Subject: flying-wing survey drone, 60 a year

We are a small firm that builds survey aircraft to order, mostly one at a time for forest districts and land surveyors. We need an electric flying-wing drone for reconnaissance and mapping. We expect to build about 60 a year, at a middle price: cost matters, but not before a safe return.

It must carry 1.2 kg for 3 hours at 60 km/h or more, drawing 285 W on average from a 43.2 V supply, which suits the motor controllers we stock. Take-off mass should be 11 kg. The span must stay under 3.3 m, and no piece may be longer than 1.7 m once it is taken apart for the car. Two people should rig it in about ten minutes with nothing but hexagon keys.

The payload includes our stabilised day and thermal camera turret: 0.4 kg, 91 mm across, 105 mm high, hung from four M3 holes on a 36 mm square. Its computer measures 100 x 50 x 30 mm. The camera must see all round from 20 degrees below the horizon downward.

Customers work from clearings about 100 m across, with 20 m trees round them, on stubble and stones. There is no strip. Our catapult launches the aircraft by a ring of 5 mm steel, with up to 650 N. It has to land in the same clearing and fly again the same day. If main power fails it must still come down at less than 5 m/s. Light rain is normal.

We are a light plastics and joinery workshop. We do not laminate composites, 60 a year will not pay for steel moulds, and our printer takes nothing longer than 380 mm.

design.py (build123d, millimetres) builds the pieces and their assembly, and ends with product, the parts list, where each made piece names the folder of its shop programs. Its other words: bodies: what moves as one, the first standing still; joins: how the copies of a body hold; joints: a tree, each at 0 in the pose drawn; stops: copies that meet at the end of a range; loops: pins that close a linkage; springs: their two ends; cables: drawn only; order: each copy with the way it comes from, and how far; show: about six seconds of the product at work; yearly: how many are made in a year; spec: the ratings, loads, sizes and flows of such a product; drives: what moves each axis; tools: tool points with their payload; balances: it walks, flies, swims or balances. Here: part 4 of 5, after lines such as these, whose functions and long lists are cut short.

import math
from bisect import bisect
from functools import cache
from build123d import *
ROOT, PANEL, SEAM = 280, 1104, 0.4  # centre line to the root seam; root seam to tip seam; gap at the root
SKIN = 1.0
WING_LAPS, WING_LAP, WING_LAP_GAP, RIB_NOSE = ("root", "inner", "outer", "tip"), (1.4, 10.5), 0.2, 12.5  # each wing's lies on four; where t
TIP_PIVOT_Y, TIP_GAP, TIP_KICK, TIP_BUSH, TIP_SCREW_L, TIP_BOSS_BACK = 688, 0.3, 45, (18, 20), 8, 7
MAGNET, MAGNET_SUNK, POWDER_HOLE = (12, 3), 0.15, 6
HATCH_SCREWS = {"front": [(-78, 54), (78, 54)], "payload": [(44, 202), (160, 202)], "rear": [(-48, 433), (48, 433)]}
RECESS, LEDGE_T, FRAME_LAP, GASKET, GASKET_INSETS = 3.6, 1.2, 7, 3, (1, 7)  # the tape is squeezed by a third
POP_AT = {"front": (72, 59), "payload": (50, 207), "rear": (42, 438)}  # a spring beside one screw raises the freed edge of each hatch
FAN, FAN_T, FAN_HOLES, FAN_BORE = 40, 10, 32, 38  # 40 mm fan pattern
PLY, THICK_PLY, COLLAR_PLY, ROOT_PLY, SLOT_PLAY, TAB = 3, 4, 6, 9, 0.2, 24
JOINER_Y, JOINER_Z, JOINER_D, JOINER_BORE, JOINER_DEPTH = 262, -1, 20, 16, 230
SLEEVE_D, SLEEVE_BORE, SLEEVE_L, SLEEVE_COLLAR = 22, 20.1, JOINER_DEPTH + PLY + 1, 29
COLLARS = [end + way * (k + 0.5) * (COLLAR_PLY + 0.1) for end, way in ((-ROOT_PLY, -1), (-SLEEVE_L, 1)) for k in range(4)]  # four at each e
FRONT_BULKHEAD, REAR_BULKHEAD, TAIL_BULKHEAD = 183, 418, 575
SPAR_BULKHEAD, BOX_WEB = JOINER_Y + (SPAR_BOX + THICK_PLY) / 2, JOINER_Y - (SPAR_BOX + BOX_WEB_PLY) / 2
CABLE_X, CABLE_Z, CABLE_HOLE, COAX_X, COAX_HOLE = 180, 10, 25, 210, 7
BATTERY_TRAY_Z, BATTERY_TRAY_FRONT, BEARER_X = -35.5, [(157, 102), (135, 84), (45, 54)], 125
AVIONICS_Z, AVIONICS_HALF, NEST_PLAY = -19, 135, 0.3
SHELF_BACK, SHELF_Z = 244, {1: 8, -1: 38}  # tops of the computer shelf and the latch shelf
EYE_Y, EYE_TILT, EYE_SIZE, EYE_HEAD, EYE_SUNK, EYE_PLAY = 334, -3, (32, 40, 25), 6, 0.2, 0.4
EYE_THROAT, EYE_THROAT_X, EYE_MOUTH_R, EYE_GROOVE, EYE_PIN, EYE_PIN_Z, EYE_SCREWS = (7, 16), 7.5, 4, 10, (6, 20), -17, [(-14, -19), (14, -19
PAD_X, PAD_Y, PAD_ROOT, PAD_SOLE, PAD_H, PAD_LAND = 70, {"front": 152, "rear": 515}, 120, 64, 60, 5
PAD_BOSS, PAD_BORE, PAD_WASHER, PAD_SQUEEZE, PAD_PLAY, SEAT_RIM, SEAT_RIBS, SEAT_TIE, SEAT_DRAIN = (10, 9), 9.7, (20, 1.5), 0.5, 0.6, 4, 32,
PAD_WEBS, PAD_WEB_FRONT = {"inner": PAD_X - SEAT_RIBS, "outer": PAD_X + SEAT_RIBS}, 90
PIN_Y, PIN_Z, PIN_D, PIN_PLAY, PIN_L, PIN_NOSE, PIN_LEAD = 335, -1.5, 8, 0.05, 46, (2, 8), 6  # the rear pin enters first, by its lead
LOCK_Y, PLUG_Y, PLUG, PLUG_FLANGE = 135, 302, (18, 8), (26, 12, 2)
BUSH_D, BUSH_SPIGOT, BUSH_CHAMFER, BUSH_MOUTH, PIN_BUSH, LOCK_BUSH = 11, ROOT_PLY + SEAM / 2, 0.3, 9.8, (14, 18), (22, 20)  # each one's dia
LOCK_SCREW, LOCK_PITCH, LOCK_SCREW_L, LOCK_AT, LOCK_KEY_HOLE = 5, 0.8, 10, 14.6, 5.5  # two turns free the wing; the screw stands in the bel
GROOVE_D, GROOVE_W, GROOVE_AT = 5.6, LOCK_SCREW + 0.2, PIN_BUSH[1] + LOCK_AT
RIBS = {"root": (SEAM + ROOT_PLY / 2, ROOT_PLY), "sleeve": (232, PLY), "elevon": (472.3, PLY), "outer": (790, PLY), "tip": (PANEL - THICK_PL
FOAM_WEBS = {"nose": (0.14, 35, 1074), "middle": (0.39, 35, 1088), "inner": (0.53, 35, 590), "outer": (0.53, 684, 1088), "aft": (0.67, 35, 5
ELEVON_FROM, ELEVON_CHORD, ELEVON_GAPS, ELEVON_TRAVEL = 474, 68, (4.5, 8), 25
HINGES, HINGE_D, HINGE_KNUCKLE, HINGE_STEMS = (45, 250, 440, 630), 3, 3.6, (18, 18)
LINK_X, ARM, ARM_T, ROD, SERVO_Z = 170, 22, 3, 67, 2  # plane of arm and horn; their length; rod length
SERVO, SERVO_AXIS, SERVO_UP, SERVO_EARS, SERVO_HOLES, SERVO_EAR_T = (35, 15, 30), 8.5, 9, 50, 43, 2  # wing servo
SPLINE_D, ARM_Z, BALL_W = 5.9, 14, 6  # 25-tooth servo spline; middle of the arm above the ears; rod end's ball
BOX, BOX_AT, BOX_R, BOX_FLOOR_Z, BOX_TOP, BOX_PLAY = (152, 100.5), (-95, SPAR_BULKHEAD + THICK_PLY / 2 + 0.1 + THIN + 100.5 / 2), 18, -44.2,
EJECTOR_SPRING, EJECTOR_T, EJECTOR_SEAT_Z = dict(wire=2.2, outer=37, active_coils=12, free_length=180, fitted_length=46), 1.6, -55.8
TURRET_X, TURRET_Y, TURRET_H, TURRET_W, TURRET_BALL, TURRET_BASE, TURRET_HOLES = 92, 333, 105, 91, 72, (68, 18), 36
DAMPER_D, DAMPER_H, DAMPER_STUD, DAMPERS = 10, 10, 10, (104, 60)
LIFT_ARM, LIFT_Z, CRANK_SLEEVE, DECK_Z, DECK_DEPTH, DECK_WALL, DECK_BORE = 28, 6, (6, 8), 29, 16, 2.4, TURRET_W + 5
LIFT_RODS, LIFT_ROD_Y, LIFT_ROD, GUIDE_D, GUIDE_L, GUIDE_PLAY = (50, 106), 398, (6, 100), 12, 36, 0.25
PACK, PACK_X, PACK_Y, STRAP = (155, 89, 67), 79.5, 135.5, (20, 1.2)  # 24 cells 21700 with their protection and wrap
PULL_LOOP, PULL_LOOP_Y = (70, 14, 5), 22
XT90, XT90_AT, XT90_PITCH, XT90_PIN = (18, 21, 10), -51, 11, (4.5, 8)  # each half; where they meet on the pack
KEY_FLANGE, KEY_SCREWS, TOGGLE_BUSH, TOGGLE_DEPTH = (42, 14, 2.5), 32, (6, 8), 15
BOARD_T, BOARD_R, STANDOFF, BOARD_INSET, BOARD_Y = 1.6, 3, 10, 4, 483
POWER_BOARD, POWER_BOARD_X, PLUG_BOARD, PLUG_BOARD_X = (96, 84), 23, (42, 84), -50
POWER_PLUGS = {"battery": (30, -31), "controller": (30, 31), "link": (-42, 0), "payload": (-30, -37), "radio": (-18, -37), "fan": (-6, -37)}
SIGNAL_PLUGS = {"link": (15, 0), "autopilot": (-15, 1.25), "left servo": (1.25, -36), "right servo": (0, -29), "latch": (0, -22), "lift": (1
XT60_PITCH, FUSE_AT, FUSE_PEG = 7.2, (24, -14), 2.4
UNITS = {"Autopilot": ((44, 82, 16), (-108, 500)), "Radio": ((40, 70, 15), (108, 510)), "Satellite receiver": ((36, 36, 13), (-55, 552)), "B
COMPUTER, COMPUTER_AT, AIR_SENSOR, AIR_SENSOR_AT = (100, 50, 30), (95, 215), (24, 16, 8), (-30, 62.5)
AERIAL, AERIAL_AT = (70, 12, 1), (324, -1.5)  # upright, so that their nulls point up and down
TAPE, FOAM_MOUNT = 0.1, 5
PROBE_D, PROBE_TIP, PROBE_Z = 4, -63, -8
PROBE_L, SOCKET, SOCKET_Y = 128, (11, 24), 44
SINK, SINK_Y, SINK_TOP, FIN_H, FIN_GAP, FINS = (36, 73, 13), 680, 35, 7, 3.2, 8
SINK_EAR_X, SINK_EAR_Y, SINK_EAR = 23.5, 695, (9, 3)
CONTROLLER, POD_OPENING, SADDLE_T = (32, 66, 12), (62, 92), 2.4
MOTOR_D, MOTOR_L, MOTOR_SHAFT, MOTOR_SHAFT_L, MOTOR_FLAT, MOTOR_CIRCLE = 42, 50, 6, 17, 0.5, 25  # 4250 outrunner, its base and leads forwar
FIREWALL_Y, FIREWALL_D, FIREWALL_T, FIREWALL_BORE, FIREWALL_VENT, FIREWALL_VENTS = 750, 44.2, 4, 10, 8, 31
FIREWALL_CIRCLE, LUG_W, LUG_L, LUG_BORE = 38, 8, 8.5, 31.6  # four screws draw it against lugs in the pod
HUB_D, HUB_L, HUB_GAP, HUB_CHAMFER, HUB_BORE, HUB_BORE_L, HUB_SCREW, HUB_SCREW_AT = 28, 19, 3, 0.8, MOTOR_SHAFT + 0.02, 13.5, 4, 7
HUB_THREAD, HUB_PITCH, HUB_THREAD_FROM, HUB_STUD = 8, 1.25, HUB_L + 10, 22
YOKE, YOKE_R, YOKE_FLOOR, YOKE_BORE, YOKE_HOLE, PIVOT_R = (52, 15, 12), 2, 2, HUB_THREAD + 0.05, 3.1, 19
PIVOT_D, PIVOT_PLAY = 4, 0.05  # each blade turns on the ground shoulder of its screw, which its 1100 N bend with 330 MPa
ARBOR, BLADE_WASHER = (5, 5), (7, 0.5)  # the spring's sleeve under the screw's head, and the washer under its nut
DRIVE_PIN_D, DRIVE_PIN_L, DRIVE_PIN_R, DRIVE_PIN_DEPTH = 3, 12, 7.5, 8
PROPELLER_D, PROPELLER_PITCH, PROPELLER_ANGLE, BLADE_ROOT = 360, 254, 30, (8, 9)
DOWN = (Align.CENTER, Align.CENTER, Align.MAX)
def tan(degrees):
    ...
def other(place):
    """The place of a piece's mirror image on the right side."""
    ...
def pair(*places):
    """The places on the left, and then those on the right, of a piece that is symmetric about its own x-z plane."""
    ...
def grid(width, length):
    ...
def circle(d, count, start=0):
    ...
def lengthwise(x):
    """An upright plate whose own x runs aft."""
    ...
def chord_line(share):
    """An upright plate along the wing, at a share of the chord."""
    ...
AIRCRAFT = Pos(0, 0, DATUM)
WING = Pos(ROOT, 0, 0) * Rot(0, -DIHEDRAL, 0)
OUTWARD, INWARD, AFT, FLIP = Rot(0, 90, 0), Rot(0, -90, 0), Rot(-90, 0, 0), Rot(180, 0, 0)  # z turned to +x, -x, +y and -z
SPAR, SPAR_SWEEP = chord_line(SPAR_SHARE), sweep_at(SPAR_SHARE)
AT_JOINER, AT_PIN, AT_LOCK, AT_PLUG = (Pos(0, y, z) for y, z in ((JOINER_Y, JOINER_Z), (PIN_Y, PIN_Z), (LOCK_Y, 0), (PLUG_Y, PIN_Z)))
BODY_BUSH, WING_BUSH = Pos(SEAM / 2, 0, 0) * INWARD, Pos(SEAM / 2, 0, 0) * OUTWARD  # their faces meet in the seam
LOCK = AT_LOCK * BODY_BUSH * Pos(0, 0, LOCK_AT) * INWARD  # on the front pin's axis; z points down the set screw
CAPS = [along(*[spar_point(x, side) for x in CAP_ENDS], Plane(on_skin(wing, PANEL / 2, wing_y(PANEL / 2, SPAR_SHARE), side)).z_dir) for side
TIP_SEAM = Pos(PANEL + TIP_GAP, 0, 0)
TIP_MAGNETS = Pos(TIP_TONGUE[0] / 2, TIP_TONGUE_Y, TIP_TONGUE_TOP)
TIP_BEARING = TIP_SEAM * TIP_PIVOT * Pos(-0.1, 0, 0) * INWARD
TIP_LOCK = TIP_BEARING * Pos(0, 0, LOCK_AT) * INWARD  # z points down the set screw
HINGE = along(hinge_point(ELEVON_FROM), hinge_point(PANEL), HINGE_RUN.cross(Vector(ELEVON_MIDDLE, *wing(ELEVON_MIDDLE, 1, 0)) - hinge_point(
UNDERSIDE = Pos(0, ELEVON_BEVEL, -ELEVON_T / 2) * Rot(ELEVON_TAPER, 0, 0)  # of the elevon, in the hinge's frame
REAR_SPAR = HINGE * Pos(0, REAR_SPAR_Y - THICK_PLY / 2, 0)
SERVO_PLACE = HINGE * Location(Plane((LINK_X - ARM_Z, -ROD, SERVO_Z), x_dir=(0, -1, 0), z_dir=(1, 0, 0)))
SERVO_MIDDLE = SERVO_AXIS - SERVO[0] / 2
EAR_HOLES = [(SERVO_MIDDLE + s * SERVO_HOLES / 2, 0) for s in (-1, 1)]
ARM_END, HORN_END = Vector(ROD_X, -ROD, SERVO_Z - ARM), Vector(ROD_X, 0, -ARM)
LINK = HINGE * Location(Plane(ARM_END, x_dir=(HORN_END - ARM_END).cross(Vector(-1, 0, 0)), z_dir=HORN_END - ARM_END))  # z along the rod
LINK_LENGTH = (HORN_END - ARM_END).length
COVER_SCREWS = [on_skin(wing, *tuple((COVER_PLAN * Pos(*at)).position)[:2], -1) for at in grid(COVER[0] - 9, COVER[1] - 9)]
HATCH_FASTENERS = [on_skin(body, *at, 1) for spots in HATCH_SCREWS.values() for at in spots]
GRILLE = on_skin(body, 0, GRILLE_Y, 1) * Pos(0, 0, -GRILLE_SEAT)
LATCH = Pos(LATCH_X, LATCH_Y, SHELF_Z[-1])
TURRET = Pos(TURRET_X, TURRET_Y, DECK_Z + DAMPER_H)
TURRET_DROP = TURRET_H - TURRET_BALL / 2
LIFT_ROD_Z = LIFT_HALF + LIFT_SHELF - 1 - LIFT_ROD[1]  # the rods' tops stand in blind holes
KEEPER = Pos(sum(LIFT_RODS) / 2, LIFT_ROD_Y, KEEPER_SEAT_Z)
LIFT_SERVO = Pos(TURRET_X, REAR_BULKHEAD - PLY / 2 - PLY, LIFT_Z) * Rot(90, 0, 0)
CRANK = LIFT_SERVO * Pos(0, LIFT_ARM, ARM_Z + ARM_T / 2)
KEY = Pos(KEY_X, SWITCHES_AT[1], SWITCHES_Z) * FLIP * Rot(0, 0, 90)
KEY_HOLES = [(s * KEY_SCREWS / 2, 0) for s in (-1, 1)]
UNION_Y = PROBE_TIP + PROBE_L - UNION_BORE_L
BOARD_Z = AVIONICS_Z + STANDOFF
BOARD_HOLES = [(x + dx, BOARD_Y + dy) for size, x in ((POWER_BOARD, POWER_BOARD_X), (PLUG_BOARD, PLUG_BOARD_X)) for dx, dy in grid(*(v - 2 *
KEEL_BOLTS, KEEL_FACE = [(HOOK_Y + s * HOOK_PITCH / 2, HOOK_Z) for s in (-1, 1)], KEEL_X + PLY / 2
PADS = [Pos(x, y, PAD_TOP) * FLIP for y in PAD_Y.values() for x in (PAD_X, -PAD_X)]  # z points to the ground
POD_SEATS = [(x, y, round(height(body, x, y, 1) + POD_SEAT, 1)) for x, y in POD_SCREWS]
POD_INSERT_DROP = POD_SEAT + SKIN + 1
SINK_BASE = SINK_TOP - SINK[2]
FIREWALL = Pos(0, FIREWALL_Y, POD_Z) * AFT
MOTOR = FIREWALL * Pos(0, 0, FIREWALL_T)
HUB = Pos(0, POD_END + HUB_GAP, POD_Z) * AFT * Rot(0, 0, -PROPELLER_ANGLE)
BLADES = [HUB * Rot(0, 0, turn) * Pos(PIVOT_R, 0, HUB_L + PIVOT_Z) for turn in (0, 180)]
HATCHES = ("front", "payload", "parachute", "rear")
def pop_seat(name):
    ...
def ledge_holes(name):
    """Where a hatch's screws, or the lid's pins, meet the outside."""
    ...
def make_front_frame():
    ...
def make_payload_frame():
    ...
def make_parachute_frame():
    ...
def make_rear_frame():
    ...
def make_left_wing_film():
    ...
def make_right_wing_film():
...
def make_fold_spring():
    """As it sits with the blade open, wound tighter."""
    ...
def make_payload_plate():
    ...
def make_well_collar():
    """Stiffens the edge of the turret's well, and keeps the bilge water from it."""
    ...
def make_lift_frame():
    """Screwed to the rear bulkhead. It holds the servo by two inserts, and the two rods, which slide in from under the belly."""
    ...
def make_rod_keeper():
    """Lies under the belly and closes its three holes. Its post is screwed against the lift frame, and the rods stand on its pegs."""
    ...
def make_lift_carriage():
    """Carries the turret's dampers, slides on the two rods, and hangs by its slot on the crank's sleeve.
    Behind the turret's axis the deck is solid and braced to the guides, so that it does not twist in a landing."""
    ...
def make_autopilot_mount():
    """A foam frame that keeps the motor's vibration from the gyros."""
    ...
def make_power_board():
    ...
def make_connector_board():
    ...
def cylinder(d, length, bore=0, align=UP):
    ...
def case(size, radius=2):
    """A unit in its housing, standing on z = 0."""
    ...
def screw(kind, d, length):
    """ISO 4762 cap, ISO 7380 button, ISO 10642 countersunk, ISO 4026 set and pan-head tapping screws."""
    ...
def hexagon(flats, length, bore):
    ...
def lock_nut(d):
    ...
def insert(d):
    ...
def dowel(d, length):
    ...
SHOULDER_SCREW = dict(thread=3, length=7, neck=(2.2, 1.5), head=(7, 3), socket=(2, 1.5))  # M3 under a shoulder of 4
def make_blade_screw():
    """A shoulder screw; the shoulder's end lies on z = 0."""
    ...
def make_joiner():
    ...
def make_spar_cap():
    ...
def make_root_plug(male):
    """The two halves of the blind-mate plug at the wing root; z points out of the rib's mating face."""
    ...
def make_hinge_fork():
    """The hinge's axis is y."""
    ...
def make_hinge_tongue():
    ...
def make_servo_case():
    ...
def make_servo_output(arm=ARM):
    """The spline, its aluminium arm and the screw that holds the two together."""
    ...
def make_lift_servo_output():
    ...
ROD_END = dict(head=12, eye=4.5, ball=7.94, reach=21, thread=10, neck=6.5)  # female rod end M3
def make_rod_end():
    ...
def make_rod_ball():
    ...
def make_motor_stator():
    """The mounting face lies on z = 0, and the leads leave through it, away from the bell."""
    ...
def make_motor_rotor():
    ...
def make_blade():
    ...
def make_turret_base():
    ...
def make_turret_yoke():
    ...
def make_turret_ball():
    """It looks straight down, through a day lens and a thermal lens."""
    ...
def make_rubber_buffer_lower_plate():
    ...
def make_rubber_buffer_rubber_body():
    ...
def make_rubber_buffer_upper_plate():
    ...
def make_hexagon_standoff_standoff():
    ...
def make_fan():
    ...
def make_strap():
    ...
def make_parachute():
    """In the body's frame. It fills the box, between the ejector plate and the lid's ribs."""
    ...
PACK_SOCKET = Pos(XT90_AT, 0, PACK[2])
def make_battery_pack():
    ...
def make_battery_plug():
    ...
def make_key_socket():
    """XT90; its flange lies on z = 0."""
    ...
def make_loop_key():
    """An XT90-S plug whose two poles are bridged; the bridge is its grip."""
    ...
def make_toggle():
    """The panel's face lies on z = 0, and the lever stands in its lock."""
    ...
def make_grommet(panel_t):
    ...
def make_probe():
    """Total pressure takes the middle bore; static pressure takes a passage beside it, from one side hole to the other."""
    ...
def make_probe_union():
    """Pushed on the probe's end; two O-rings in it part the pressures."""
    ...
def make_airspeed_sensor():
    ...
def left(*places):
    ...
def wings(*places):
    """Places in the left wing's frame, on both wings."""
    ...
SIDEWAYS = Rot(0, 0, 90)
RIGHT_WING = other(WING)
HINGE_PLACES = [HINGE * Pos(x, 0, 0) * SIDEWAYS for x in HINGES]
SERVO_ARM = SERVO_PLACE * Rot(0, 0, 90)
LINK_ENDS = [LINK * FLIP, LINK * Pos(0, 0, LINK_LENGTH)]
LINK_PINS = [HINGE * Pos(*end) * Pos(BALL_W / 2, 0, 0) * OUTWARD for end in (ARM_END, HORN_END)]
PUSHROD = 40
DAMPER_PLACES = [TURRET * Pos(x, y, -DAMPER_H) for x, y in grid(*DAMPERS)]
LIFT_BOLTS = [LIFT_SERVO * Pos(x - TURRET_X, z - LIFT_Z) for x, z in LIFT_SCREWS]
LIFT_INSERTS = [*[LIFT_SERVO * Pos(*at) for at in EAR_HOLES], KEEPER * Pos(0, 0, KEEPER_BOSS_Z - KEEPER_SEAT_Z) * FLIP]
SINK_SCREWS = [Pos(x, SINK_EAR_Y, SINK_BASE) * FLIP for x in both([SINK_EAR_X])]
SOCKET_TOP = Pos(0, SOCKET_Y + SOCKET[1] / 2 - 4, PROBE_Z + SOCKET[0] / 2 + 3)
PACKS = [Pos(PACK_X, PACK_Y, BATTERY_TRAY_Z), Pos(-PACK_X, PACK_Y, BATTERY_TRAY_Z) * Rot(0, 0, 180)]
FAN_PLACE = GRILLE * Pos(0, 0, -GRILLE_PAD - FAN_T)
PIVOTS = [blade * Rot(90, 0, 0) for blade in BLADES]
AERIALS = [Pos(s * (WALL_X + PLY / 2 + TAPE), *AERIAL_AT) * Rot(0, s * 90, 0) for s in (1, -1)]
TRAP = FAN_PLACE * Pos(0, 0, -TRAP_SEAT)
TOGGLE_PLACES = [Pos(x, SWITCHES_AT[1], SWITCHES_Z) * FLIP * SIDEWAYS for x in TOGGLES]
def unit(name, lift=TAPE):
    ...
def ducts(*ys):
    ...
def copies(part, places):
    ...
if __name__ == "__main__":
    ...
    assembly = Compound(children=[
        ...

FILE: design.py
        *copies(insert(4), left(*[place * Pos(0, 0, PAD_BOSS[1]) for place in PADS])),  # Pad insert
        *copies(cylinder(*PAD_WASHER, 4.3), left(*[place * Pos(0, 0, PAD_BOSS[1]) for place in PADS])),  # Pad washer
        *copies(screw("button", 4, 10), left(*[place * Pos(0, 0, PAD_BOSS[1] + PAD_WASHER[1]) for place in PADS])),  # Pad screw, nylon patch
        *copies(make_front_inner_pad_web(), left(*pair(lengthwise(PAD_WEBS["inner"])))),  # Front inner pad web
        *copies(make_front_outer_pad_web(), left(*pair(lengthwise(PAD_WEBS["outer"])))),  # Front outer pad web
        *copies(make_rear_inner_pad_web(), left(*pair(lengthwise(PAD_WEBS["inner"])))),  # Rear inner pad web
        *copies(make_rear_outer_pad_web(), left(*pair(lengthwise(PAD_WEBS["outer"])))),  # Rear outer pad web
        *copies(make_grommet(PLY), ducts(FRONT_BULKHEAD, REAR_BULKHEAD)),  # Grommet
        *copies(make_grommet(THICK_PLY), ducts(SPAR_BULKHEAD)),  # Spar grommet
        *copies(cylinder(SLEEVE_D, SLEEVE_L, SLEEVE_BORE), wings(AT_JOINER * INWARD)),  # Body sleeve
        *copies(make_sleeve_collar(), wings(*[AT_JOINER * lengthwise(x) for x in COLLARS])),  # Sleeve collar
        *copies(cylinder(SLEEVE_D, SLEEVE_L, SLEEVE_BORE), wings(AT_JOINER * Pos(SEAM, 0, 0) * OUTWARD)),  # Wing sleeve
        *copies(make_sleeve_stop(), wings(AT_JOINER * Pos(-JOINER_DEPTH - 0.5, 0, 0) * OUTWARD, AT_JOINER * Pos(JOINER_DEPTH + 0.5, 0, 0) * INWARD)),  # Sleeve stop
        *copies(make_joiner(), wings(AT_JOINER * Pos(-JOINER_DEPTH, 0, 0) * OUTWARD)),  # Joiner tube
        *copies(make_pin_bush(), wings(AT_PIN * BODY_BUSH, AT_PIN * WING_BUSH, AT_LOCK * WING_BUSH)),  # Pin bush
        *copies(make_wing_pin(), wings(AT_PIN * BODY_BUSH * Pos(0, 0, PIN_LEAD - PIN_BUSH[1]), AT_LOCK * BODY_BUSH * Pos(0, 0, -PIN_BUSH[1]), TIP_BEARING * Pos(0, 0, -PIN_BUSH[1]))),  # Wing pin
        *copies(make_lock_bush(), wings(AT_LOCK * BODY_BUSH)),  # Lock bush
        *copies(screw("set", LOCK_SCREW, LOCK_SCREW_L), wings(LOCK * Pos(0, 0, GROOVE_D / 2 + LOCK_SCREW_L))),  # Lock screw, nylon patch
        *copies(make_root_plug(False), wings(AT_PLUG * OUTWARD)),  # Root socket
        *copies(make_root_plug(True), wings(AT_PLUG * Pos(SEAM, 0, 0) * INWARD)),  # Root plug
        # wings
        AIRCRAFT * WING * make_left_upper_skin(),  # Left upper skin-1
        AIRCRAFT * WING * make_left_lower_skin(),  # Left lower skin-1
        AIRCRAFT * RIGHT_WING * make_right_upper_skin(),  # Right upper skin-1
        AIRCRAFT * RIGHT_WING * make_right_lower_skin(),  # Right lower skin-1
        AIRCRAFT * WING * make_left_root_lap(),  # Left root lap-1
        AIRCRAFT * WING * make_left_inner_lap(),  # Left inner lap-1
        AIRCRAFT * WING * make_left_outer_lap(),  # Left outer lap-1
        AIRCRAFT * WING * make_left_tip_lap(),  # Left tip lap-1
        AIRCRAFT * RIGHT_WING * make_right_root_lap(),  # Right root lap-1
        AIRCRAFT * RIGHT_WING * make_right_inner_lap(),  # Right inner lap-1
        AIRCRAFT * RIGHT_WING * make_right_outer_lap(),  # Right outer lap-1
        AIRCRAFT * RIGHT_WING * make_right_tip_lap(),  # Right tip lap-1
        AIRCRAFT * WING * make_left_wing_film(),  # Left wing film-1
        AIRCRAFT * RIGHT_WING * make_right_wing_film(),  # Right wing film-1
        AIRCRAFT * WING * TIP_SEAM * make_left_tip(),  # Left tip-1
        AIRCRAFT * other(WING * TIP_SEAM) * make_right_tip(),  # Right tip-1
        *copies(make_tip_bush(), wings(TIP_BEARING)),  # Tip bush
        *copies(screw("set", LOCK_SCREW, TIP_SCREW_L), wings(TIP_LOCK * Pos(0, 0, GROOVE_D / 2 + 0.2 + TIP_SCREW_L))),  # Tip screw, nylon patch
        *copies(cylinder(*MAGNET), wings(*[TIP_SEAM * TIP_MAGNETS * turn * Pos(0, 0, MAGNET_SUNK) for turn in (FLIP, Location())])),  # Tip magnet
        *copies(make_root_rib(), wings(lengthwise(RIBS["root"][0]))),  # Root rib
        *copies(make_sleeve_rib(), wings(lengthwise(RIBS["sleeve"][0]))),  # Sleeve rib
        *copies(make_elevon_rib(), wings(lengthwise(RIBS["elevon"][0]))),  # Elevon rib
        *copies(make_outer_rib(), wings(lengthwise(RIBS["outer"][0]))),  # Outer rib
        AIRCRAFT * WING * make_left_tip_rib(),  # Left tip rib-1
        AIRCRAFT * RIGHT_WING * make_right_tip_rib(),  # Right tip rib-1
        *copies(make_spar_web(), wings(SPAR)),  # Spar web
        *copies(make_spar_doubler(), wings(SPAR_DOUBLER)),  # Spar doubler
        *copies(make_root_doubler(), wings(ROOT_DOUBLER)),  # Root doubler
        *copies(make_nose_foam_web(), wings(chord_line(FOAM_WEBS["nose"][0]))),  # Nose foam web
        *copies(make_middle_foam_web(), wings(chord_line(FOAM_WEBS["middle"][0]))),  # Middle foam web
        *copies(make_inner_foam_web(), wings(chord_line(FOAM_WEBS["inner"][0]))),  # Inner foam web
        *copies(make_outer_foam_web(), wings(chord_line(FOAM_WEBS["outer"][0]))),  # Outer foam web
        *copies(make_aft_foam_web(), wings(chord_line(FOAM_WEBS["aft"][0]))),  # Aft foam web
        *copies(make_trailing_foam_web(), wings(chord_line(FOAM_WEBS["trailing"][0]))),  # Trailing foam web
        *copies(make_spar_cap(), wings(CAPS[0])),  # Upper spar cap
        *copies(make_spar_cap(), wings(CAPS[1])),  # Lower spar cap
        *copies(make_rear_spar(), wings(REAR_SPAR)),  # Rear spar
        *copies(make_hinge_block(), wings(*[REAR_SPAR * Pos(x, -(THICK_PLY + ROOT_PLY) / 2 - 0.05) for x in HINGES])),  # Hinge block
        # elevons and their drives
        AIRCRAFT * WING * HINGE * make_left_elevon(),  # Left elevon-1
        AIRCRAFT * other(WING * HINGE) * make_right_elevon(),  # Right elevon-1
        *copies(make_hinge_fork(), wings(*HINGE_PLACES)),  # Hinge fork
        *copies(make_hinge_tongue(), wings(*HINGE_PLACES)),  # Hinge tongue
        *copies(make_elevon_horn(), left(WING * HINGE * Pos(LINK_X, 0, 0), other(WING * HINGE * Pos(LINK_X, 0, 0)))),  # Elevon horn
        AIRCRAFT * WING * make_left_servo_frame(),  # Left servo frame-1
        AIRCRAFT * RIGHT_WING * make_right_servo_frame(),  # Right servo frame-1
        AIRCRAFT * WING * make_left_servo_cover(),  # Left servo cover-1
        AIRCRAFT * RIGHT_WING * make_right_servo_cover(),  # Right servo cover-1
        *copies(insert(3), wings(*[place * Pos(0, 0, -SKIN - 0.4) for place in COVER_SCREWS])),  # Cover insert
        *copies(screw("button", 3, 6), wings(*COVER_SCREWS)),  # Cover screw, nylon patch
        *copies(make_servo_case(), wings(SERVO_PLACE) + left(LATCH, LIFT_SERVO)),  # Servo case
        *copies(make_servo_output(), wings(SERVO_ARM) + left(LATCH * SIDEWAYS)),  # Servo output
        *copies(screw("tapping", 2.9, 9.5), wings(*[SERVO_PLACE * Pos(*at, SERVO_EAR_T) for at in EAR_HOLES])),  # Servo screw
        *copies(make_rod_end(), wings(*LINK_ENDS)),  # Rod end
        *copies(make_rod_ball(), wings(*LINK_ENDS)),  # Rod end ball
        *copies(cylinder(3, PUSHROD, align=DOWN), wings(LINK * Pos(0, 0, (LINK_LENGTH + PUSHROD) / 2))),  # Pushrod
        *copies(hexagon(5.5, 1.5, 3), wings(*[end * Pos(0, 0, -ROD_END["reach"] - 1.5) for end in LINK_ENDS])),  # Jam nut
        *copies(screw("cap", 3, 10), wings(LINK_PINS[0])),  # Arm screw, thread lock
        *copies(screw("cap", 3, 14), wings(LINK_PINS[1])),  # Horn screw
        *copies(lock_nut(3), wings(LINK_PINS[1] * Pos(0, 0, -BALL_W - ARM_T) * FLIP)),  # Horn nut
        # hatches
        AIRCRAFT * make_front_hatch(),  # Front hatch-1
        AIRCRAFT * make_payload_hatch(),  # Payload hatch-1
        AIRCRAFT * make_parachute_lid(),  # Parachute lid-1
        AIRCRAFT * make_rear_hatch(),  # Rear hatch-1
        AIRCRAFT * gasket("front"),  # Front gasket-1
        AIRCRAFT * gasket("payload"),  # Payload gasket-1
        AIRCRAFT * gasket("rear"),  # Rear gasket-1
        AIRCRAFT * make_front_frame(),  # Front frame-1
        AIRCRAFT * make_payload_frame(),  # Payload frame-1
        AIRCRAFT * make_parachute_frame(),  # Parachute frame-1
        AIRCRAFT * make_rear_frame(),  # Rear frame-1
        *copies(insert(3), left(*[place * Pos(0, 0, -RECESS - 0.1) for place in HATCH_FASTENERS])),  # Hatch insert
        *copies(screw("countersunk", 3, 8), left(*HATCH_FASTENERS)),  # Hatch screw, nylon patch
        *copies(make_pop_spring(), left(*map(pop_seat, POP_AT))),  # Pop spring
        AIRCRAFT * GRILLE * make_fan_grille(),  # Fan grille-1
        AIRCRAFT * FAN_PLACE * make_fan(),  # Fan-1
        AIRCRAFT * FAN_PLACE * make_rain_trap(),  # Rain trap-1
        *copies(screw("tapping", 2.9, 19), left(*[TRAP * Pos(*at) * FLIP for at in grid(FAN_HOLES, FAN_HOLES)])),  # Fan screw
        # parachute
        AIRCRAFT * make_bridle_tape(),  # Bridle tape-1
        *copies(make_lid_pin(), left(*ledge_holes("parachute"))),  # Lid pin
        *copies(screw("button", 3, 10), left(*[LATCH * Pos(*at, SERVO_EAR_T) for at in EAR_HOLES])),  # Latch screw
        *copies(lock_nut(3), left(*[LATCH * Pos(*at, -PLY) * FLIP for at in EAR_HOLES])),  # Latch nut
        AIRCRAFT * make_parachute_box(),  # Parachute box-1
        AIRCRAFT * Pos(*BOX_AT, EJECTOR_SEAT_Z) * make_ejector_spring(),  # Ejector spring-1
        AIRCRAFT * make_ejector_plate(),  # Ejector plate-1
        AIRCRAFT * make_parachute(),  # Parachute-1
        # pod and propeller
        AIRCRAFT * make_motor_pod(),  # Motor pod-1
        AIRCRAFT * make_pod_saddle(),  # Pod saddle-1
        *copies(insert(4), left(*[Pos(x, y, z - POD_INSERT_DROP - 0.8) for x, y, z in POD_SEATS])),  # Pod insert
        *copies(screw("button", 4, 10), left(*[Pos(*at) for at in POD_SEATS])),  # Pod screw, nylon patch
        AIRCRAFT * Pos(0, SINK_Y, SINK_BASE) * make_heat_sink(),  # Heat sink-1
        *copies(insert(3), left(*[place * Pos(0, 0, -SINK_EAR[1]) for place in SINK_SCREWS])),  # Sink insert
        *copies(screw("button", 3, 8), left(*SINK_SCREWS)),  # Sink screw, nylon patch
        AIRCRAFT * Pos(0, SINK_Y, SINK_BASE - CONTROLLER[2] - 0.05) * case(CONTROLLER),  # Motor controller-1
        AIRCRAFT * FIREWALL * make_firewall(),  # Firewall-1
        *copies(screw("button", 3, 12), left(*[FIREWALL * Pos(*at, -LUG_L) * FLIP for at in circle(FIREWALL_CIRCLE, 4, 45)])),  # Firewall screw, thread lock
        AIRCRAFT * MOTOR * make_motor_stator(),  # Motor stator-1
        AIRCRAFT * MOTOR * Rot(0, 0, -PROPELLER_ANGLE) * make_motor_rotor(),  # Motor rotor-1
        *copies(screw("button", 3, 8), left(*[FIREWALL * Pos(*at) * FLIP for at in circle(MOTOR_CIRCLE, 4, 45)])),  # Motor screw, thread lock
        AIRCRAFT * HUB * make_propeller_hub(),  # Propeller hub-1
        AIRCRAFT * HUB * Pos(0, MOTOR_SHAFT / 2 - MOTOR_FLAT + 10, HUB_SCREW_AT) * AFT * screw("set", 4, 10),  # Hub screw, thread lock-1
        AIRCRAFT * HUB * Pos(DRIVE_PIN_R, 0, HUB_L - DRIVE_PIN_L / 2) * dowel(DRIVE_PIN_D, DRIVE_PIN_L),  # Drive pin-1
        AIRCRAFT * HUB * Pos(0, 0, HUB_L) * make_propeller_yoke(),  # Propeller yoke-1
        AIRCRAFT * HUB * Pos(0, 0, HUB_L + YOKE[2]) * lock_nut(HUB_THREAD),  # Propeller nut-1
        *copies(make_blade(), left(*BLADES)),  # Propeller blade

        *copies(make_blade_screw(), left(*[pivot * Pos(0, 0, -YOKE[1] / 2) for pivot in PIVOTS])),  # Blade screw
        *copies(cylinder(*ARBOR, PIVOT_D + 0.1), left(*[pivot * Pos(0, 0, YOKE[1] / 2) for pivot in PIVOTS])),  # Spring sleeve
        *copies(make_fold_spring(), left(*BLADES)),  # Fold spring
        *copies(cylinder(*BLADE_WASHER, 3.2), left(*[pivot * Pos(0, 0, -YOKE[1] / 2) * FLIP for pivot in PIVOTS])),  # Blade washer
        *copies(lock_nut(3), left(*[pivot * Pos(0, 0, -YOKE[1] / 2 - BLADE_WASHER[1]) * FLIP for pivot in PIVOTS])),  # Blade nut
        # payload
        *copies(make_rubber_buffer_lower_plate(), left(*DAMPER_PLACES)),  # Damper foot
        *copies(make_rubber_buffer_rubber_body(), left(*DAMPER_PLACES)),  # Damper rubber
        *copies(make_rubber_buffer_upper_plate(), left(*DAMPER_PLACES)),  # Damper head
        *copies(lock_nut(4), left(*[place * Pos(0, 0, -PLY) * FLIP for place in DAMPER_PLACES], *[place * Pos(0, 0, DAMPER_H + PLY) for place in DAMPER_PLACES])),  # Damper nut
        AIRCRAFT * TURRET * Pos(0, 0, PLY) * make_payload_plate(),  # Payload plate-1
        AIRCRAFT * TURRET * make_turret_base(),  # Camera turret base-1
        AIRCRAFT * TURRET * make_turret_yoke(),  # Camera turret yoke-1
        AIRCRAFT * TURRET * Pos(0, 0, -TURRET_DROP) * make_turret_ball(),  # Camera turret ball-1
        *copies(screw("button", 3, 8), left(*[TURRET * Pos(*at, PLY) for at in grid(TURRET_HOLES, TURRET_HOLES)])),  # Turret screw, nylon patch
        AIRCRAFT * make_well_collar(),  # Well collar-1
        AIRCRAFT * make_lift_frame(),  # Lift frame-1
        AIRCRAFT * make_lift_carriage(),  # Lift carriage-1
        *copies(dowel(*LIFT_ROD), left(*[Pos(x, LIFT_ROD_Y, LIFT_ROD_Z) for x in LIFT_RODS])),  # Lift rod
        AIRCRAFT * make_rod_keeper(),  # Rod keeper-1
        AIRCRAFT * KEEPER * FLIP * screw("button", 3, 12),  # Keeper screw, nylon patch-1
        *copies(insert(3), left(*LIFT_INSERTS)),  # Lift insert
        *copies(screw("button", 3, 12), left(*LIFT_BOLTS)),  # Lift frame screw
        *copies(lock_nut(3), left(*[place * Pos(0, 0, -2 * PLY) * FLIP for place in LIFT_BOLTS])),  # Lift frame nut
        AIRCRAFT * LIFT_SERVO * SIDEWAYS * make_lift_servo_output(),  # Lift servo output-1
        *copies(screw("button", 3, 6), left(*[LIFT_SERVO * Pos(*at, SERVO_EAR_T) for at in EAR_HOLES])),  # Lift servo screw, nylon patch
        AIRCRAFT * CRANK * cylinder(*CRANK_SLEEVE, 3.2),  # Crank sleeve-1
        AIRCRAFT * CRANK * Pos(0, 0, CRANK_SLEEVE[1]) * screw("cap", 3, 12),  # Crank screw, thread lock-1
        AIRCRAFT * Pos(*COMPUTER_AT, SHELF_Z[1] + TAPE) * case(COMPUTER, 4),  # Onboard computer-1
        # supply and avionics
        *copies(make_battery_pack(), left(*PACKS)),  # Battery pack
        *copies(make_battery_plug(), left(*[place * PACK_SOCKET for place in PACKS])),  # Battery plug
        *copies(make_strap(), left(*PACKS)),  # Battery strap
        AIRCRAFT * make_switch_panel(),  # Switch panel-1
        AIRCRAFT * KEY * make_key_socket(),  # Key socket-1
        AIRCRAFT * KEY * Pos(0, 0, KEY_FLANGE[2]) * make_loop_key(),  # Loop key-1
        *copies(screw("button", 3, 10), left(*[KEY * Pos(*at, KEY_FLANGE[2]) for at in KEY_HOLES])),  # Key socket screw
        *copies(lock_nut(3), left(*[KEY * Pos(*at, -PLY) * FLIP for at in KEY_HOLES])),  # Key socket nut
        AIRCRAFT * TOGGLE_PLACES[0] * make_toggle(),  # Arming switch-1
        AIRCRAFT * TOGGLE_PLACES[1] * make_toggle(),  # Backup switch-1
        *copies(hexagon(8, 2, TOGGLE_BUSH[0]), left(*TOGGLE_PLACES)),  # Switch nut
        AIRCRAFT * Pos(POWER_BOARD_X, BOARD_Y, BOARD_Z) * make_power_board(),  # Power board-1
        AIRCRAFT * Pos(PLUG_BOARD_X, BOARD_Y, BOARD_Z) * make_connector_board(),  # Connector board-1
        *copies(make_hexagon_standoff_standoff(), left(*[Pos(*at, AVIONICS_Z) for at in BOARD_HOLES])),  # Standoff
        *copies(screw("button", 3, 6), left(*[Pos(*at, AVIONICS_Z - PLY) * FLIP for at in BOARD_HOLES])),  # Standoff screw, nylon patch
        *copies(screw("button", 3, 6), left(*[Pos(*at, BOARD_Z + BOARD_T) for at in BOARD_HOLES])),  # Board screw, nylon patch
        AIRCRAFT * Pos(*UNITS["Autopilot"][1], AVIONICS_Z) * make_autopilot_mount(),  # Autopilot mount-1
        unit("Autopilot", FOAM_MOUNT),  # Autopilot-1
        unit("Radio"),  # Radio-1
        unit("Satellite receiver"),  # Satellite receiver-1
        unit("Backup battery"),  # Backup battery-1
        *copies(case(AERIAL, 1), left(*AERIALS)),  # Antenna
        AIRCRAFT * Pos(*AIR_SENSOR_AT, BATTERY_TRAY_Z + TAPE) * make_airspeed_sensor(),  # Airspeed sensor-1
        AIRCRAFT * Pos(0, SOCKET_Y, PROBE_Z) * make_probe_socket(),  # Probe socket-1
        AIRCRAFT * SOCKET_TOP * insert(3),  # Probe insert-1
        AIRCRAFT * SOCKET_TOP * Pos(0, 0, 1.5) * screw("set", 3, 8),  # Probe screw, nylon patch-1
        AIRCRAFT * Pos(0, PROBE_TIP, PROBE_Z) * AFT * make_probe(),  # Pitot probe-1
        AIRCRAFT * Pos(0, UNION_Y, PROBE_Z) * AFT * make_probe_union(),  # Probe union-1
    ])


# ================================================================ product
def named(name, *numbers):
    return [f"{name}-{n}" for n in numbers]


def every(name, count):
    return named(name, *range(1, count + 1))


def point(place, *at):
    """A point of a frame, in the product's coordinates."""
    return [round(v, 3) for v in (AIRCRAFT * place * Pos(*(at or (0, 0, 0)))).position]


def way(place, *vector):
    return [round(v, 6) for v in Plane(place).from_local_coords(vector) - place.position]


def thread(male, d, pitch, start, end):
    return {"male": male, "d": d, "pitch": pitch, "from": list(start), "to": list(end)}


def made(material, finish, *names, **words):
    return {name: {"folder": name.lower().replace(" ", "_"), "material": material, "finish": finish, **words} for name in names}


def bought(name, material, finish, grams, **words):
    return {"bought": name, "material": material, "finish": finish, "grams": grams, **words}


def put(names, source=(0, 0, 1), travel=40, **words):
    return {"put": [names] if isinstance(names, str) else names, "from": list(source), "travel": travel, **words}


def each(names, places, travel=15):
    """Screws, nuts and inserts, each along its own axis."""
    return [put(name, way(place, 0, 0, 1), travel) for name, place in zip(names, places)]


def glued(names, *others):
    return [[name, to, "glue"] for name in ([names] if isinstance(names, str) else names) for to in others]


def pressed(names, holder):
    return [[name, holder, "press"] for name in names]


PAINT, CARBON, BLACK = "#b4c6dc paint", "#1c1d20 plastic", "#26282c plastic"
SERVO_NAME = "digital wing servo 35 x 15 x 30, 7.4 V, 1.8 N m, 0.15 s, steel gears 300:1, potentiometer, 25T aluminium arm"
MOTOR_NAME = "brushless outrunner motor 4250, 190 KV, 44 V, 1300 W, shaft 6, sensorless"
TURRET_NAME = "stabilised camera turret, day and thermal, 12 V 8 W, gimbal motors with magnetic encoders"
ROD_END_NAME, HINGE_NAME = "female rod end M3, right-hand, bore 3, 2.4 kN", "pinned nylon hinge point 3 mm, barbed stems"
GASKET_NAME, DAMPER_NAME = "self-adhesive soft EPDM foam sealing tape 6 x 3, 4 kPa at 30%", "rubber buffer mount 10 x 10 M4, two studs 10 mm, 40 Shore A, 17 N/mm"
STANDARD = {"ISO7380 M4x16": ["Keel bolt"], "ISO7380 M4x20": ["Eye screw, thread lock"], "ISO7380 M4x10": ["Pod screw, nylon patch", "Pad screw, nylon patch"],
            "ISO7380 M3x6": ["Cover screw, nylon patch", "Standoff screw, nylon patch", "Board screw, nylon patch", "Lift servo screw, nylon patch"],
            "ISO7380 M3x8": ["Sink screw, nylon patch", "Motor screw, thread lock", "Turret screw, nylon patch"], "ISO7380 M3x10": ["Latch screw", "Key socket screw"],
            "ISO7380 M3x12": ["Lift frame screw", "Keeper screw, nylon patch", "Firewall screw, thread lock"], "ISO10642 M3x8": ["Hatch screw, nylon patch"],
            "ISO4762 M3x10": ["Arm screw, thread lock"], "ISO4762 M3x12": ["Crank screw, thread lock"], "ISO4762 M3x14": ["Horn screw"],
            "ISO4026 M5x10": ["Lock screw, nylon patch"], "ISO4026 M5x8": ["Tip screw, nylon patch"], "ISO4026 M4x10": ["Hub screw, thread lock"], "ISO4026 M3x8": ["Probe screw, nylon patch"],
            "TAPPING 2.9x9.5": ["Servo screw"], "TAPPING 2.9x19": ["Fan screw"], "ISO10511 M4": ["Keel nut", "Damper nut"], "ISO4035 M3": ["Jam nut"],
            "ISO10511 M3": ["Horn nut", "Latch nut", "Blade nut", "Lift frame nut", "Key socket nut"], "ISO7089 M3": ["Blade washer"],
            "INSERT M3x4": ["Cover insert", "Hatch insert", "Sink insert", "Probe insert", "Lift insert"], "INSERT M4x6": ["Pod insert", "Pad insert"], f"ROD M3x{PUSHROD}": ["Pushrod"],
            "ISO2338 6x100": ["Lift rod"], "ISO2338 6x20": ["Bridle pin"], "ISO2338 3x12": ["Drive pin"]}
FOAM_NAMES = [f"{name.title()} foam web" for name in FOAM_WEBS]
PAD_WEB_NAMES = {end: [f"{end.title()} {name} pad web" for name in PAD_WEBS] for end in PAD_Y}
PIECES = {
    **made("PC-ABS", PAINT, "Lower shell", "Upper shell", "Left upper skin", "Left lower skin", "Right upper skin", "Right lower skin"),
    **made("PA12", PAINT, "Left tip", "Right tip", "Front hatch", "Payload hatch", "Parachute lid", "Rear hatch", "Left servo cover", "Right servo cover", "Motor pod", "Elevon horn",
           "Front pad seat", "Rear pad seat", "Rod keeper"),
    **made("PA12", "grey plastic", "Left servo frame", "Right servo frame", "Front frame", "Payload frame", "Parachute frame", "Rear frame", "Pod saddle", "Probe socket",
           "Well collar", "Lift frame", "Lift carriage", "Parachute box", "Ejector plate", "Rain trap", "Switch panel", "Left tip rib", "Right tip rib", "Left nose lap", "Right nose lap",
           *[f"{side} {name} lap" for side in ("Left", "Right") for name in WING_LAPS]),
    **made("PA12", "#383c42 paint", "Fan grille"),
    **made("plywood", "plywood", "Front bulkhead", "Spar bulkhead", "Box web", "Rear bulkhead", "Tail bulkhead", "Keel", "Keel packer", "Bay wall", "Body root rib", "Tail web", "Battery bearer", "Nose bearer", "Battery tray", "Bay shelf",
           "Avionics tray", "Avionics nest", *PAD_WEB_NAMES["front"], *PAD_WEB_NAMES["rear"], "Sleeve collar", "Sleeve stop", "Root rib", "Sleeve rib", "Elevon rib", "Outer rib",
           "Spar web", "Spar doubler", "Rear spar", "Hinge block"),
    **made("cedar", PAINT, "Left elevon", "Right elevon"),
    **made("stainless steel 304", "stainless steel", "Launch hook", "Lid pin", "Ejector spring", "Pop spring"),
    **made("stainless spring steel 301", "stainless steel", "Fold spring"),
    **made("aluminium 6061-T6", "aluminium", "Bridle eye", threads=[thread(False, 4, 0.7, (KEEL_FACE, *at), (EYE_SIZE[0] / 2, *at)) for at in EYE_SCREWS]),
    **made("foam", "dark grey foam", "Landing pad", "Autopilot mount"),
    **made("foam", "white foam", *FOAM_NAMES),
    **made("aluminium 6061-T6", "aluminium", "Pin bush", "Payload plate"),
    **made("aluminium 6061-T6", "aluminium", "Firewall", threads=[thread(False, 3, 0.5, (*at, 0), (*at, FIREWALL_T)) for at in circle(FIREWALL_CIRCLE, 4, 45)]),
    **{name: made("aluminium 6061-T6", "aluminium", name, threads=[thread(False, LOCK_SCREW, LOCK_PITCH, (-d / 2, 0, LOCK_AT), (-PIN_D / 2, 0, LOCK_AT))])[name] for name, (d, _) in (("Lock bush", LOCK_BUSH), ("Tip bush", TIP_BUSH))},
    **made("stainless steel 303", "stainless steel", "Wing pin"),
    **made("aluminium 6061-T6", "black anodised", "Heat sink", "Propeller yoke"),
    **made("aluminium 6061-T6", "black anodised", "Propeller hub", threads=[thread(True, HUB_THREAD, HUB_PITCH, (0, 0, HUB_THREAD_FROM), (0, 0, HUB_L + HUB_STUD)), thread(False, HUB_SCREW, 0.7, (0, HUB_D / 2, HUB_SCREW_AT), (0, MOTOR_SHAFT / 2, HUB_SCREW_AT))]),
    "Propeller nut": {"bought": "ISO7040 M8", "finish": "blackened steel"},
    "Blade screw": bought("shoulder screw 4 x 20, M3, 12.9", "alloy steel 12.9", "blackened steel", 3.1, threads=[thread(True, 3, 0.5, (0, 0, -SHOULDER_SCREW["neck"][1]), (0, 0, -SHOULDER_SCREW["length"]))]),
    "Spring sleeve": bought("plain spacer 4.1 x 5 x 5, stainless", "stainless steel", "stainless steel", 0.25),
    "Tip magnet": {"bought": "MAGNET 12x3", "finish": "nickel"},
    "Pad washer": bought("nylon penny washer M4, 20 x 1.5", "PA6", "white plastic", 0.5),
    **made("FR4", "green plastic", "Power board", "Connector board"),
    **made("plywood", "plywood", "Root doubler"),
    **{name: {"bought": size, **({} if "INSERT" in size else {"finish": "stainless steel"})} for size, names in STANDARD.items() for name in names},
    **{f"{name} gasket": bought(GASKET_NAME, "foam", "dark grey foam", 2) for name in ("Front", "Payload", "Rear")},
    "Bridle tape": bought("self-adhesive cloth tape 50 wide, in the skin's colour", "fabric", PAINT, 0.3),
    **{f"{side} {part} film": bought("self-adhesive clear polyurethane wear film 0.15", "TPU", PAINT, grams) for side in ("Left", "Right") for part, grams in (("body", 1.3), ("wing", 4.5))},
    "Grommet": bought("rubber grommet for a 25 mm hole, 25 x 19, 3 mm panel", "rubber", "black rubber", 2.5, flexible=True),
    "Spar grommet": bought("rubber grommet for a 25 mm hole, 25 x 19, 4 mm panel", "rubber", "black rubber", 2.8, flexible=True),
    **{f"{name} spar cap": bought("pultruded carbon strip 10 x 1", "carbon fibre", CARBON, 19) for name in ("Upper", "Lower")},
    "Spar bar": bought("pultruded carbon bar 4 x 4 x 300", "carbon fibre", CARBON, 7.4),
    **{f"{name} sleeve": bought("roll-wrapped carbon tube 22 x 20.1 x 234", "carbon fibre", CARBON, 23) for name in ("Body", "Wing")},
    "Joiner tube": bought("roll-wrapped carbon tube 20 x 16 x 460, ground", "carbon fibre", CARBON, 81),
    "Root socket": bought("blind-mate socket, 3 poles, 5 A", "PA6", BLACK, 3),
    "Root plug": bought("blind-mate plug, 3 poles, 5 A", "PA6", BLACK, 3),
    "Hinge fork": bought(HINGE_NAME, "PA6", "white plastic", 0.2),
    "Hinge tongue": bought(HINGE_NAME, "PA6", "white plastic", 0.2),
    "Servo case": bought(SERVO_NAME, "aluminium", "black anodised", 38),
    **{name: bought(SERVO_NAME, "aluminium", "red anodised", 4, threads=[thread(False, 3, 0.5, (arm, 0, ARM_Z + ARM_T / 2), (arm, 0, ARM_Z - ARM_T / 2))]) for name, arm in (("Servo output", ARM), ("Lift servo output", LIFT_ARM))},
    "Crank sleeve": bought("plain spacer 3.2 x 6 x 8, stainless", "stainless steel", "stainless steel", 1.3),
    "Rod end": bought(ROD_END_NAME, "zinc steel", "zinc steel", 4.5, threads=[thread(False, 3, 0.5, (0, 0, -ROD_END["reach"]), (0, 0, ROD_END["thread"] - ROD_END["reach"]))]),
    "Rod end ball": bought(ROD_END_NAME, "bearing steel", "chrome", 1.5),
    "Fan": bought("axial fan 40 x 40 x 10, 12 V 1 W, 11 m3/h", "PBT", BLACK, 14),
    "Parachute": bought("packed annular parachute 6 m2, drag coefficient 2.2, 1.5 L, with pilot chute, lines and bag", "fabric", "orange fabric", 560),
    "Motor controller": bought("brushless speed controller 12S 60 A with brake and current limit", "FR4", "#20304a plastic", 55),
    "Motor stator": bought(MOTOR_NAME, "copper on silicon steel", "copper", 165, threads=[thread(False, 3, 0.5, (*at, 0), (*at, 6)) for at in circle(MOTOR_CIRCLE, 4, 45)]),
    "Motor rotor": bought(MOTOR_NAME, "steel", "black anodised", 105),
    "Propeller blade": bought("carbon folding propeller blade 14 x 10, pusher, root 8, bore 4", "carbon fibre", "#3a3c40 plastic", 14),
    "Damper foot": bought(DAMPER_NAME, "zinc steel", "zinc steel", 1.5, threads=[thread(True, 4, 0.7, (0, 0, 0), (0, 0, -DAMPER_STUD))]),
    "Damper rubber": bought(DAMPER_NAME, "rubber, 40 shore a", "black", 0.7, flexible=True),
    "Damper head": bought(DAMPER_NAME, "zinc steel", "zinc steel", 1.5, threads=[thread(True, 4, 0.7, (0, 0, DAMPER_H), (0, 0, DAMPER_H + DAMPER_STUD))]),
    "Camera turret base": bought(TURRET_NAME, "aluminium", "dark grey paint", 90, threads=[thread(False, 3, 0.5, (*at, 0), (*at, -7)) for at in grid(TURRET_HOLES, TURRET_HOLES)]),
    "Camera turret yoke": bought(TURRET_NAME, "aluminium", "grey paint", 100),
    "Camera turret ball": bought(TURRET_NAME, "aluminium", "dark grey paint", 210),
    "Onboard computer": bought("image-processing computer in a case, 12 V 15 W", "aluminium", "black anodised", 260),
    "Battery pack": bought("lithium-ion battery 6S4P, 21.6 V 23 Ah, 497 Wh, with protection, thermistor, pull loops and XT90 socket", "lithium-ion cells", "blue plastic", 1880),
    "Battery plug": bought("XT90-S anti-spark plug, keyed, 2 poles, 45 A", "PA6", "yellow plastic", 8),
    "Key socket": bought("XT90 panel socket, keyed, 2 poles, 45 A", "PA6", "yellow plastic", 10),
    "Loop key": bought("XT90-S anti-spark loop key, 45 A", "PA6", "red plastic", 10),
    **{f"{name} switch": bought("sealed miniature toggle switch, SPDT, 5 A, locking lever, bush M6 x 0.75", "PA6", "red plastic", 5, threads=[thread(True, TOGGLE_BUSH[0], 0.75, (0, 0, -PLY), (0, 0, TOGGLE_BUSH[1] - PLY))])
       for name in ("Arming", "Backup")},
    "Switch nut": bought("panel nut M6 x 0.75, 8 across flats", "brass", "nickel", 0.5, threads=[thread(False, TOGGLE_BUSH[0], 0.75, (0, 0, 0), (0, 0, 2))]),
    "Battery strap": bought("hook-and-loop strap 20 x 400", "fabric", "black fabric", 7),
    "Standoff": bought("hexagon standoff M3 x 10, female-female, 5.5 across flats, brass", "brass", "brass", 1.76, threads=[thread(False, 3, 0.5, (0, 0, end), (0, 0, STANDOFF / 2)) for end in (0, STANDOFF)]),
    "Autopilot": bought("autopilot: flight controller board in a case, with gyros, accelerometers and barometer, 5 V 2.5 W", "ABS", BLACK, 45),
    "Radio": bought("data link radio, 12 V 6 W", "aluminium", "aluminium", 70),
    "Satellite receiver": bought("GNSS receiver with patch antenna and compass, 5 V", "ABS", "white plastic", 28),
    "Backup battery": bought("backup LiFePO4 pack, two high-rate cells 14500, 6.6 V 0.6 Ah, with protection and thermistor", "lithium iron phosphate cells", "silver plastic", 45),
    "Antenna": bought("self-adhesive dipole antenna 70 x 12", "FR4", BLACK, 3),
    "Airspeed sensor": bought("differential pressure airspeed sensor, 5 V, I2C", "ABS", BLACK, 5),
    "Pitot probe": bought("pitot-static probe 4 x 128", "stainless steel", "#7f93ab paint", 9),
    "Probe union": bought("push-on union for a 4 mm pitot-static probe, two nipples", "acetal (POM)", BLACK, 1),
}

BODIES, JOINTS, STOPS, LOOPS, JOINS, DRIVES, CABLES, WING_STEPS = {"airframe": []}, [], [], [], [], [], [], []
SHELLS, SEATS = ("Lower shell-1", "Upper shell-1"), ("Front pad seat-1", "Rear pad seat-1")
FRAMES, GASKETS = {name: f"{name.title()} frame-1" for name in HATCHES}, {name: f"{name.title()} gasket-1" for name in HATCH_SCREWS}
HATCH_INSERTS = {name: named("Hatch insert", 2 * k + 1, 2 * k + 2) for k, name in enumerate(HATCH_SCREWS)}


def cable(d, colour, *corners):
    """Runs straight between corners in the body's frame, and rounds each at 3.1 diameters."""
    spots = [Vector(p) for p in corners]
    legs = [b - a for a, b in zip(spots, spots[1:])]
    through = [(spots[0], legs[0])]
    for spot, before, after in zip(spots[1:], legs, legs[1:]):
        back = max(3.1 * d * tan(before.get_angle(after) / 2), 2)
        through += [(spot - before.normalized() * back, before), (spot + after.normalized() * back, after)]
    through.append((spots[-1], legs[-1]))
    CABLES.append({"d": d, "finish": f"{colour} plastic", "through": [["airframe", point(Pos(*at)), [round(v, 4) for v in leg.normalized()]] for at, leg in through]})


def servo_lead(*corners):
    """Return, supply and pulse, side by side."""
    spots = [Vector(p) for p in corners]
    for colour, k in (("brown", -1), ("red", 0), ("orange", 1)):
        aside = Vector(1, 1, 1) * 0.9 * k
        end = lambda at, before: at + aside.project_to_plane(Plane((0, 0, 0), z_dir=at - before))
        cable(1.3, colour, end(*spots[:2]), *[p + aside for p in spots[1:-1]], end(*spots[:-3:-1]))


def socket(name, z, pole=0, board="power"):
    """The last two corners of a lead that comes down from height z into a plug on one of the boards."""
    middle, (x, y) = (POWER_BOARD_X, POWER_PLUGS[name]) if board == "power" else (PLUG_BOARD_X, SIGNAL_PLUGS[name])
    return [(middle + x - pole * XT60_PITCH / 2, BOARD_Y + y, level) for level in (z, BOARD_Z + BOARD_T)]


def duct(hand, lane, upper, *ys):
    """Corners in one of the six lanes through the bulkheads' grommets."""
    return [(hand * (CABLE_X + 5 * lane), y, CABLE_Z + 2.6 * upper) for y in ys]


def face(name, x, y, z):
    """A point on a unit's case: x and y in halves of its size from its middle, z in its height."""
    (width, length, tall), (at_x, at_y) = UNITS[name]
    return at_x + x * width / 2, at_y + y * length / 2, AVIONICS_Z + (FOAM_MOUNT if name == "Autopilot" else TAPE) + z * tall


for n, hand, side in ((1, 1, "Left"), (2, -1, "Right")):
    low = side.lower()
    one = lambda name: f"{name}-{n}"
    own = lambda name, count: named(name, *range(count * (n - 1) + 1, count * n + 1))
    here = lambda place: pair(WING * place)[n - 1]
    spot = lambda place, *at: [v * s for v, s in zip(point(WING * place, *at), (hand, 1, 1))]
    toward = lambda place, *vector: [v * s for v, s in zip(way(WING * place, *vector), (hand, 1, 1))]
    lower, upper, elevon, tip, frame, cover = (f"{side} {name}-1" for name in ("lower skin", "upper skin", "elevon", "tip", "servo frame", "servo cover"))
    ribs, magnets = [*[one(f"{name} rib") for name in ("Root", "Sleeve", "Elevon", "Outer")], f"{side} tip rib-1"], own("Tip magnet", 2)
    ends, balls, stops, bushes = own("Rod end", 2), own("Rod end ball", 2), own("Sleeve stop", 2), own("Pin bush", 3)
    pins, blocks, doublers, collars, foams, nose = own("Wing pin", 3), own("Hinge block", 4), [one("Root doubler"), one("Spar doubler")], own("Sleeve collar", len(COLLARS)), [*map(one, FOAM_NAMES)], [f"{side} {name} lap-1" for name in WING_LAPS]
    front_webs, rear_webs = ([*map(one, names)] for names in PAD_WEB_NAMES.values())
    axis = [hand * v for v in toward(HINGE, 1, 0, 0)]  # positive raises the trailing edge
    up, out, back = toward(Location(), 0, 0, 1), toward(Location(), 1, 0, 0), toward(Location(), -1, 0, 0)
    BODIES[f"{low} elevon"] = [elevon, *own("Hinge tongue", 4), one("Elevon horn"), balls[1], one("Horn screw"), one("Horn nut")]
    BODIES[f"{low} servo arm"] = [one("Servo output"), balls[0], one("Arm screw, thread lock")]
    BODIES[f"{low} pushrod"] = [one("Pushrod"), *ends, *own("Jam nut", 2)]
    BODIES[f"{low} tip"] = [tip, pins[2], magnets[1]]
    JOINTS += [{"name": f"{low} elevon", "type": "hinge", "on": "airframe", "moves": f"{low} elevon", "at": spot(HINGE, LINK_X, 0, 0), "axis": axis, "range": [-ELEVON_TRAVEL, ELEVON_TRAVEL]},
               {"name": f"{low} servo", "type": "hinge", "on": "airframe", "moves": f"{low} servo arm", "at": spot(SERVO_PLACE, 0, 0, ARM_Z), "axis": axis},
               {"name": f"{low} pushrod", "type": "hinge", "on": f"{low} servo arm", "moves": f"{low} pushrod", "at": spot(HINGE, *ARM_END), "axis": axis},
               {"name": f"{low} tip", "type": "hinge", "on": "airframe", "moves": f"{low} tip", "at": spot(TIP_BEARING), "axis": [hand * v for v in out], "range": [0, TIP_KICK], "holds_by": "load"}]
    STOPS += [{"joint": f"{low} tip", "at": at, "between": [tip, ribs[4]]} for at in (0, TIP_KICK)]
    LOOPS.append({"between": [f"{low} pushrod", f"{low} elevon"], "at": spot(HINGE, *HORN_END), "axis": axis})
    DRIVES.append({"joint": f"{low} elevon", "by": [one("Servo case"), one("Servo output")], "rated": 0.6, "peak": 1.8, "speed": 400})
    JOINS += [*glued([*ribs, one("Rear spar")], lower, upper), *glued(lower, upper), *glued(frame, lower), *glued(one("Lower spar cap"), lower), *glued(one("Upper spar cap"), upper),
              *glued([*foams, *nose], lower, upper), *glued(f"{side} wing film-1", upper), *glued(f"{side} body film-1", SHELLS[1]),
              *glued([one("Tip bush"), magnets[0]], ribs[4]), *glued([pins[2], magnets[1]], tip), *glued(f"{side} nose lap-1", *SHELLS),
              *glued(one("Spar web"), one("Lower spar cap"), one("Upper spar cap"), *doublers, *ribs[:4]), *glued(one("Wing sleeve"), *ribs[:2], stops[1], one("Spar web"), *doublers),
              *glued(doublers[0], one("Lower spar cap"), one("Upper spar cap"), ribs[0]),
              *glued([*bushes[1:], one("Root plug")], ribs[0]), *[[pin, bush, "glue"] for pin, bush in zip(pins, bushes[1:])], *glued([*own("Hinge fork", 4), *blocks], one("Rear spar")),
              *[[fork, block, "glue"] for fork, block in zip(own("Hinge fork", 4), blocks)], *glued([*own("Hinge tongue", 4), one("Elevon horn")], elevon), *pressed(own("Cover insert", 4), frame),
              *glued(one("Body sleeve"), one("Body root rib"), one("Bay wall"), *collars, stops[0]), *glued(collars, "Spar bulkhead-1", "Box web-1"), *glued([bushes[0], one("Lock bush"), one("Root socket"), collars[0]], one("Body root rib")),
              *glued([one("Body root rib"), one("Bay wall"), one("Keel")], *SHELLS, "Front bulkhead-1", "Spar bulkhead-1", "Box web-1"), *glued([one("Bay wall"), one("Keel")], "Rear bulkhead-1"), *glued("Keel packer-1", one("Keel")),
              *glued(one("Tail web"), "Tail bulkhead-1", SHELLS[0], "Pod saddle-1"), *glued([one("Battery bearer"), *front_webs], "Battery tray-1", "Front bulkhead-1", SHELLS[0]), *glued(front_webs[0], "Box web-1"),
              *glued(rear_webs, SHELLS[0], "Rear bulkhead-1", "Tail bulkhead-1", "Avionics tray-1"),
              *pressed([one("Battery plug")], one("Battery pack")),  # its sprung contacts hold it
              *glued(one("Bay shelf"), "Front bulkhead-1", one("Keel"), one("Bay wall")), *glued(one("Antenna"), one("Bay wall")), [one("Battery strap"), one("Battery pack"), "tie"], *glued(one("Battery strap"), "Battery tray-1")]
    WING_STEPS += [
        {"group": f"{low} root rib", "steps": [{"put": [ribs[0]]}, put([*bushes[1:], one("Root plug")], out, 25), put(pins[:2], back, 25)]},
        {"group": f"{low} tip rib", "steps": [{"put": [ribs[4]]}, put(one("Tip bush"), back, 25), put(magnets[0], up, 10)]},
        {"group": f"{low} tip", "steps": [{"put": [tip]}, put(pins[2], back, 25), put(magnets[1], toward(Location(), 0, 0, -1), 20)]},
        {"group": f"{low} spar", "steps": [{"put": [one("Spar web")]}, put(doublers[0], toward(SPAR, 0, 1, 0), 10), put(doublers[1], toward(SPAR, 0, -1, 0), 10)]},
        {"group": f"{low} servo frame", "steps": [{"put": [frame]}, *each(own("Cover insert", 4), map(here, COVER_SCREWS))]},
        {"group": f"{low} sleeve", "steps": [{"put": [one("Wing sleeve")]}, put(stops[1], out, 10)]},
        {"group": f"{low} elevon", "steps": [{"put": [elevon]}, *[put(list(hinge), toward(HINGE, 0, -1, 0), 25) for hinge in zip(own("Hinge fork", 4), own("Hinge tongue", 4))],
                                              put(one("Rear spar"), toward(HINGE, 0, -1, 0), 25), put(blocks, toward(HINGE, 0, -1, 0), 15)]},
        {"group": f"{low} servo", "steps": [{"put": [cover]}, put([one("Servo case"), one("Servo output")], toward(HINGE, 0, 0, 1), 40), put(own("Servo screw", 2), toward(HINGE, 1, 0, 0), 12)]},
        {"group": f"{low} pushrod", "steps": [{"put": [one("Pushrod")]}, *[put(names, toward(end, 0, 0, 1), 20) for end, nut, eye, ball in zip(LINK_ENDS, own("Jam nut", 2), ends, balls) for names in ([nut], [eye, ball])]]},
        {"group": f"{low} wing", "steps": [
            {"put": [lower]}, *[put(strip, up) for strip in nose], put(f"@{low} servo frame", up), put(one("Lower spar cap"), up), put([f"@{low} spar", *foams], up), put(f"@{low} root rib", toward(SPAR, -1, 0, 0), 40), put([*ribs[1:4], f"@{low} tip rib"], up),
            put(f"@{low} sleeve", back, SLEEVE_L + 10), put(one("Upper spar cap"), up), put(f"@{low} elevon", up), put(upper, up), put(f"@{low} tip", out, 35), put(one("Tip screw, nylon patch"), toward(TIP_LOCK, 0, 0, 1), 15),
            put(f"{side} wing film-1", up), put(one("Elevon horn"), toward(HINGE * UNDERSIDE, 0, 0, -1), 10),
            put(f"@{low} servo", toward(HINGE, 0, 0, -1), 30), *each(own("Cover screw, nylon patch", 4), map(here, COVER_SCREWS)), put(f"@{low} pushrod", toward(HINGE, 0, 0, -1), 20),
            put([one("Arm screw, thread lock"), one("Horn screw")], toward(HINGE, 1, 0, 0), 16), put(one("Horn nut"), toward(HINGE, -1, 0, 0), 8)]}]
    on_side = lambda *corners: [(hand * x, y, z) for x, y, z in corners]
    from_plug = lambda *xs: [(WING * AT_PLUG * Pos(x, 0, 0)).position for x in xs]
    from_servo = [(WING * SERVO_PLACE * Pos(SERVO_MIDDLE, 0, SERVO_UP - SERVO[2] - z)).position for z in (0, 8)]
    servo_lead(*on_side(*from_servo, *[(WING * Pos(*lead_hole(x))).position for x in (FOAM_WEBS["inner"][2], 45)], *from_plug(28, SEAM + ROOT_PLY + 8)))
    servo_lead(*on_side(*from_plug(-ROOT_PLY - 8, -65), (CABLE_X + 5, PLUG_Y + 2, 4)), *duct(hand, 1, -1, 340, 426), *on_side((184, 433, -2), (155, 426, -2), (135, 426, 24)), *socket(f"{low} servo", 24, board="signal"))

PLUG_END, PLUG_Z = PACK_X + XT90_AT + XT90[0], BATTERY_TRAY_Z + PACK[2] + XT90[2] / 2
FORE, REAR, BEHIND_LOOPS, PACK_END = PACK_Y - XT90_PITCH / 2, PACK_Y + XT90_PITCH / 2, PACK_Y + PULL_LOOP_Y + PULL_LOOP[1] / 2 + 3, PACK_X + PACK[0] / 2 + 4
CONTROLLER_Z, CONTROLLER_ENDS = SINK_BASE - CONTROLLER[2] / 2, (SINK_Y - CONTROLLER[1] / 2, SINK_Y + CONTROLLER[1] / 2)
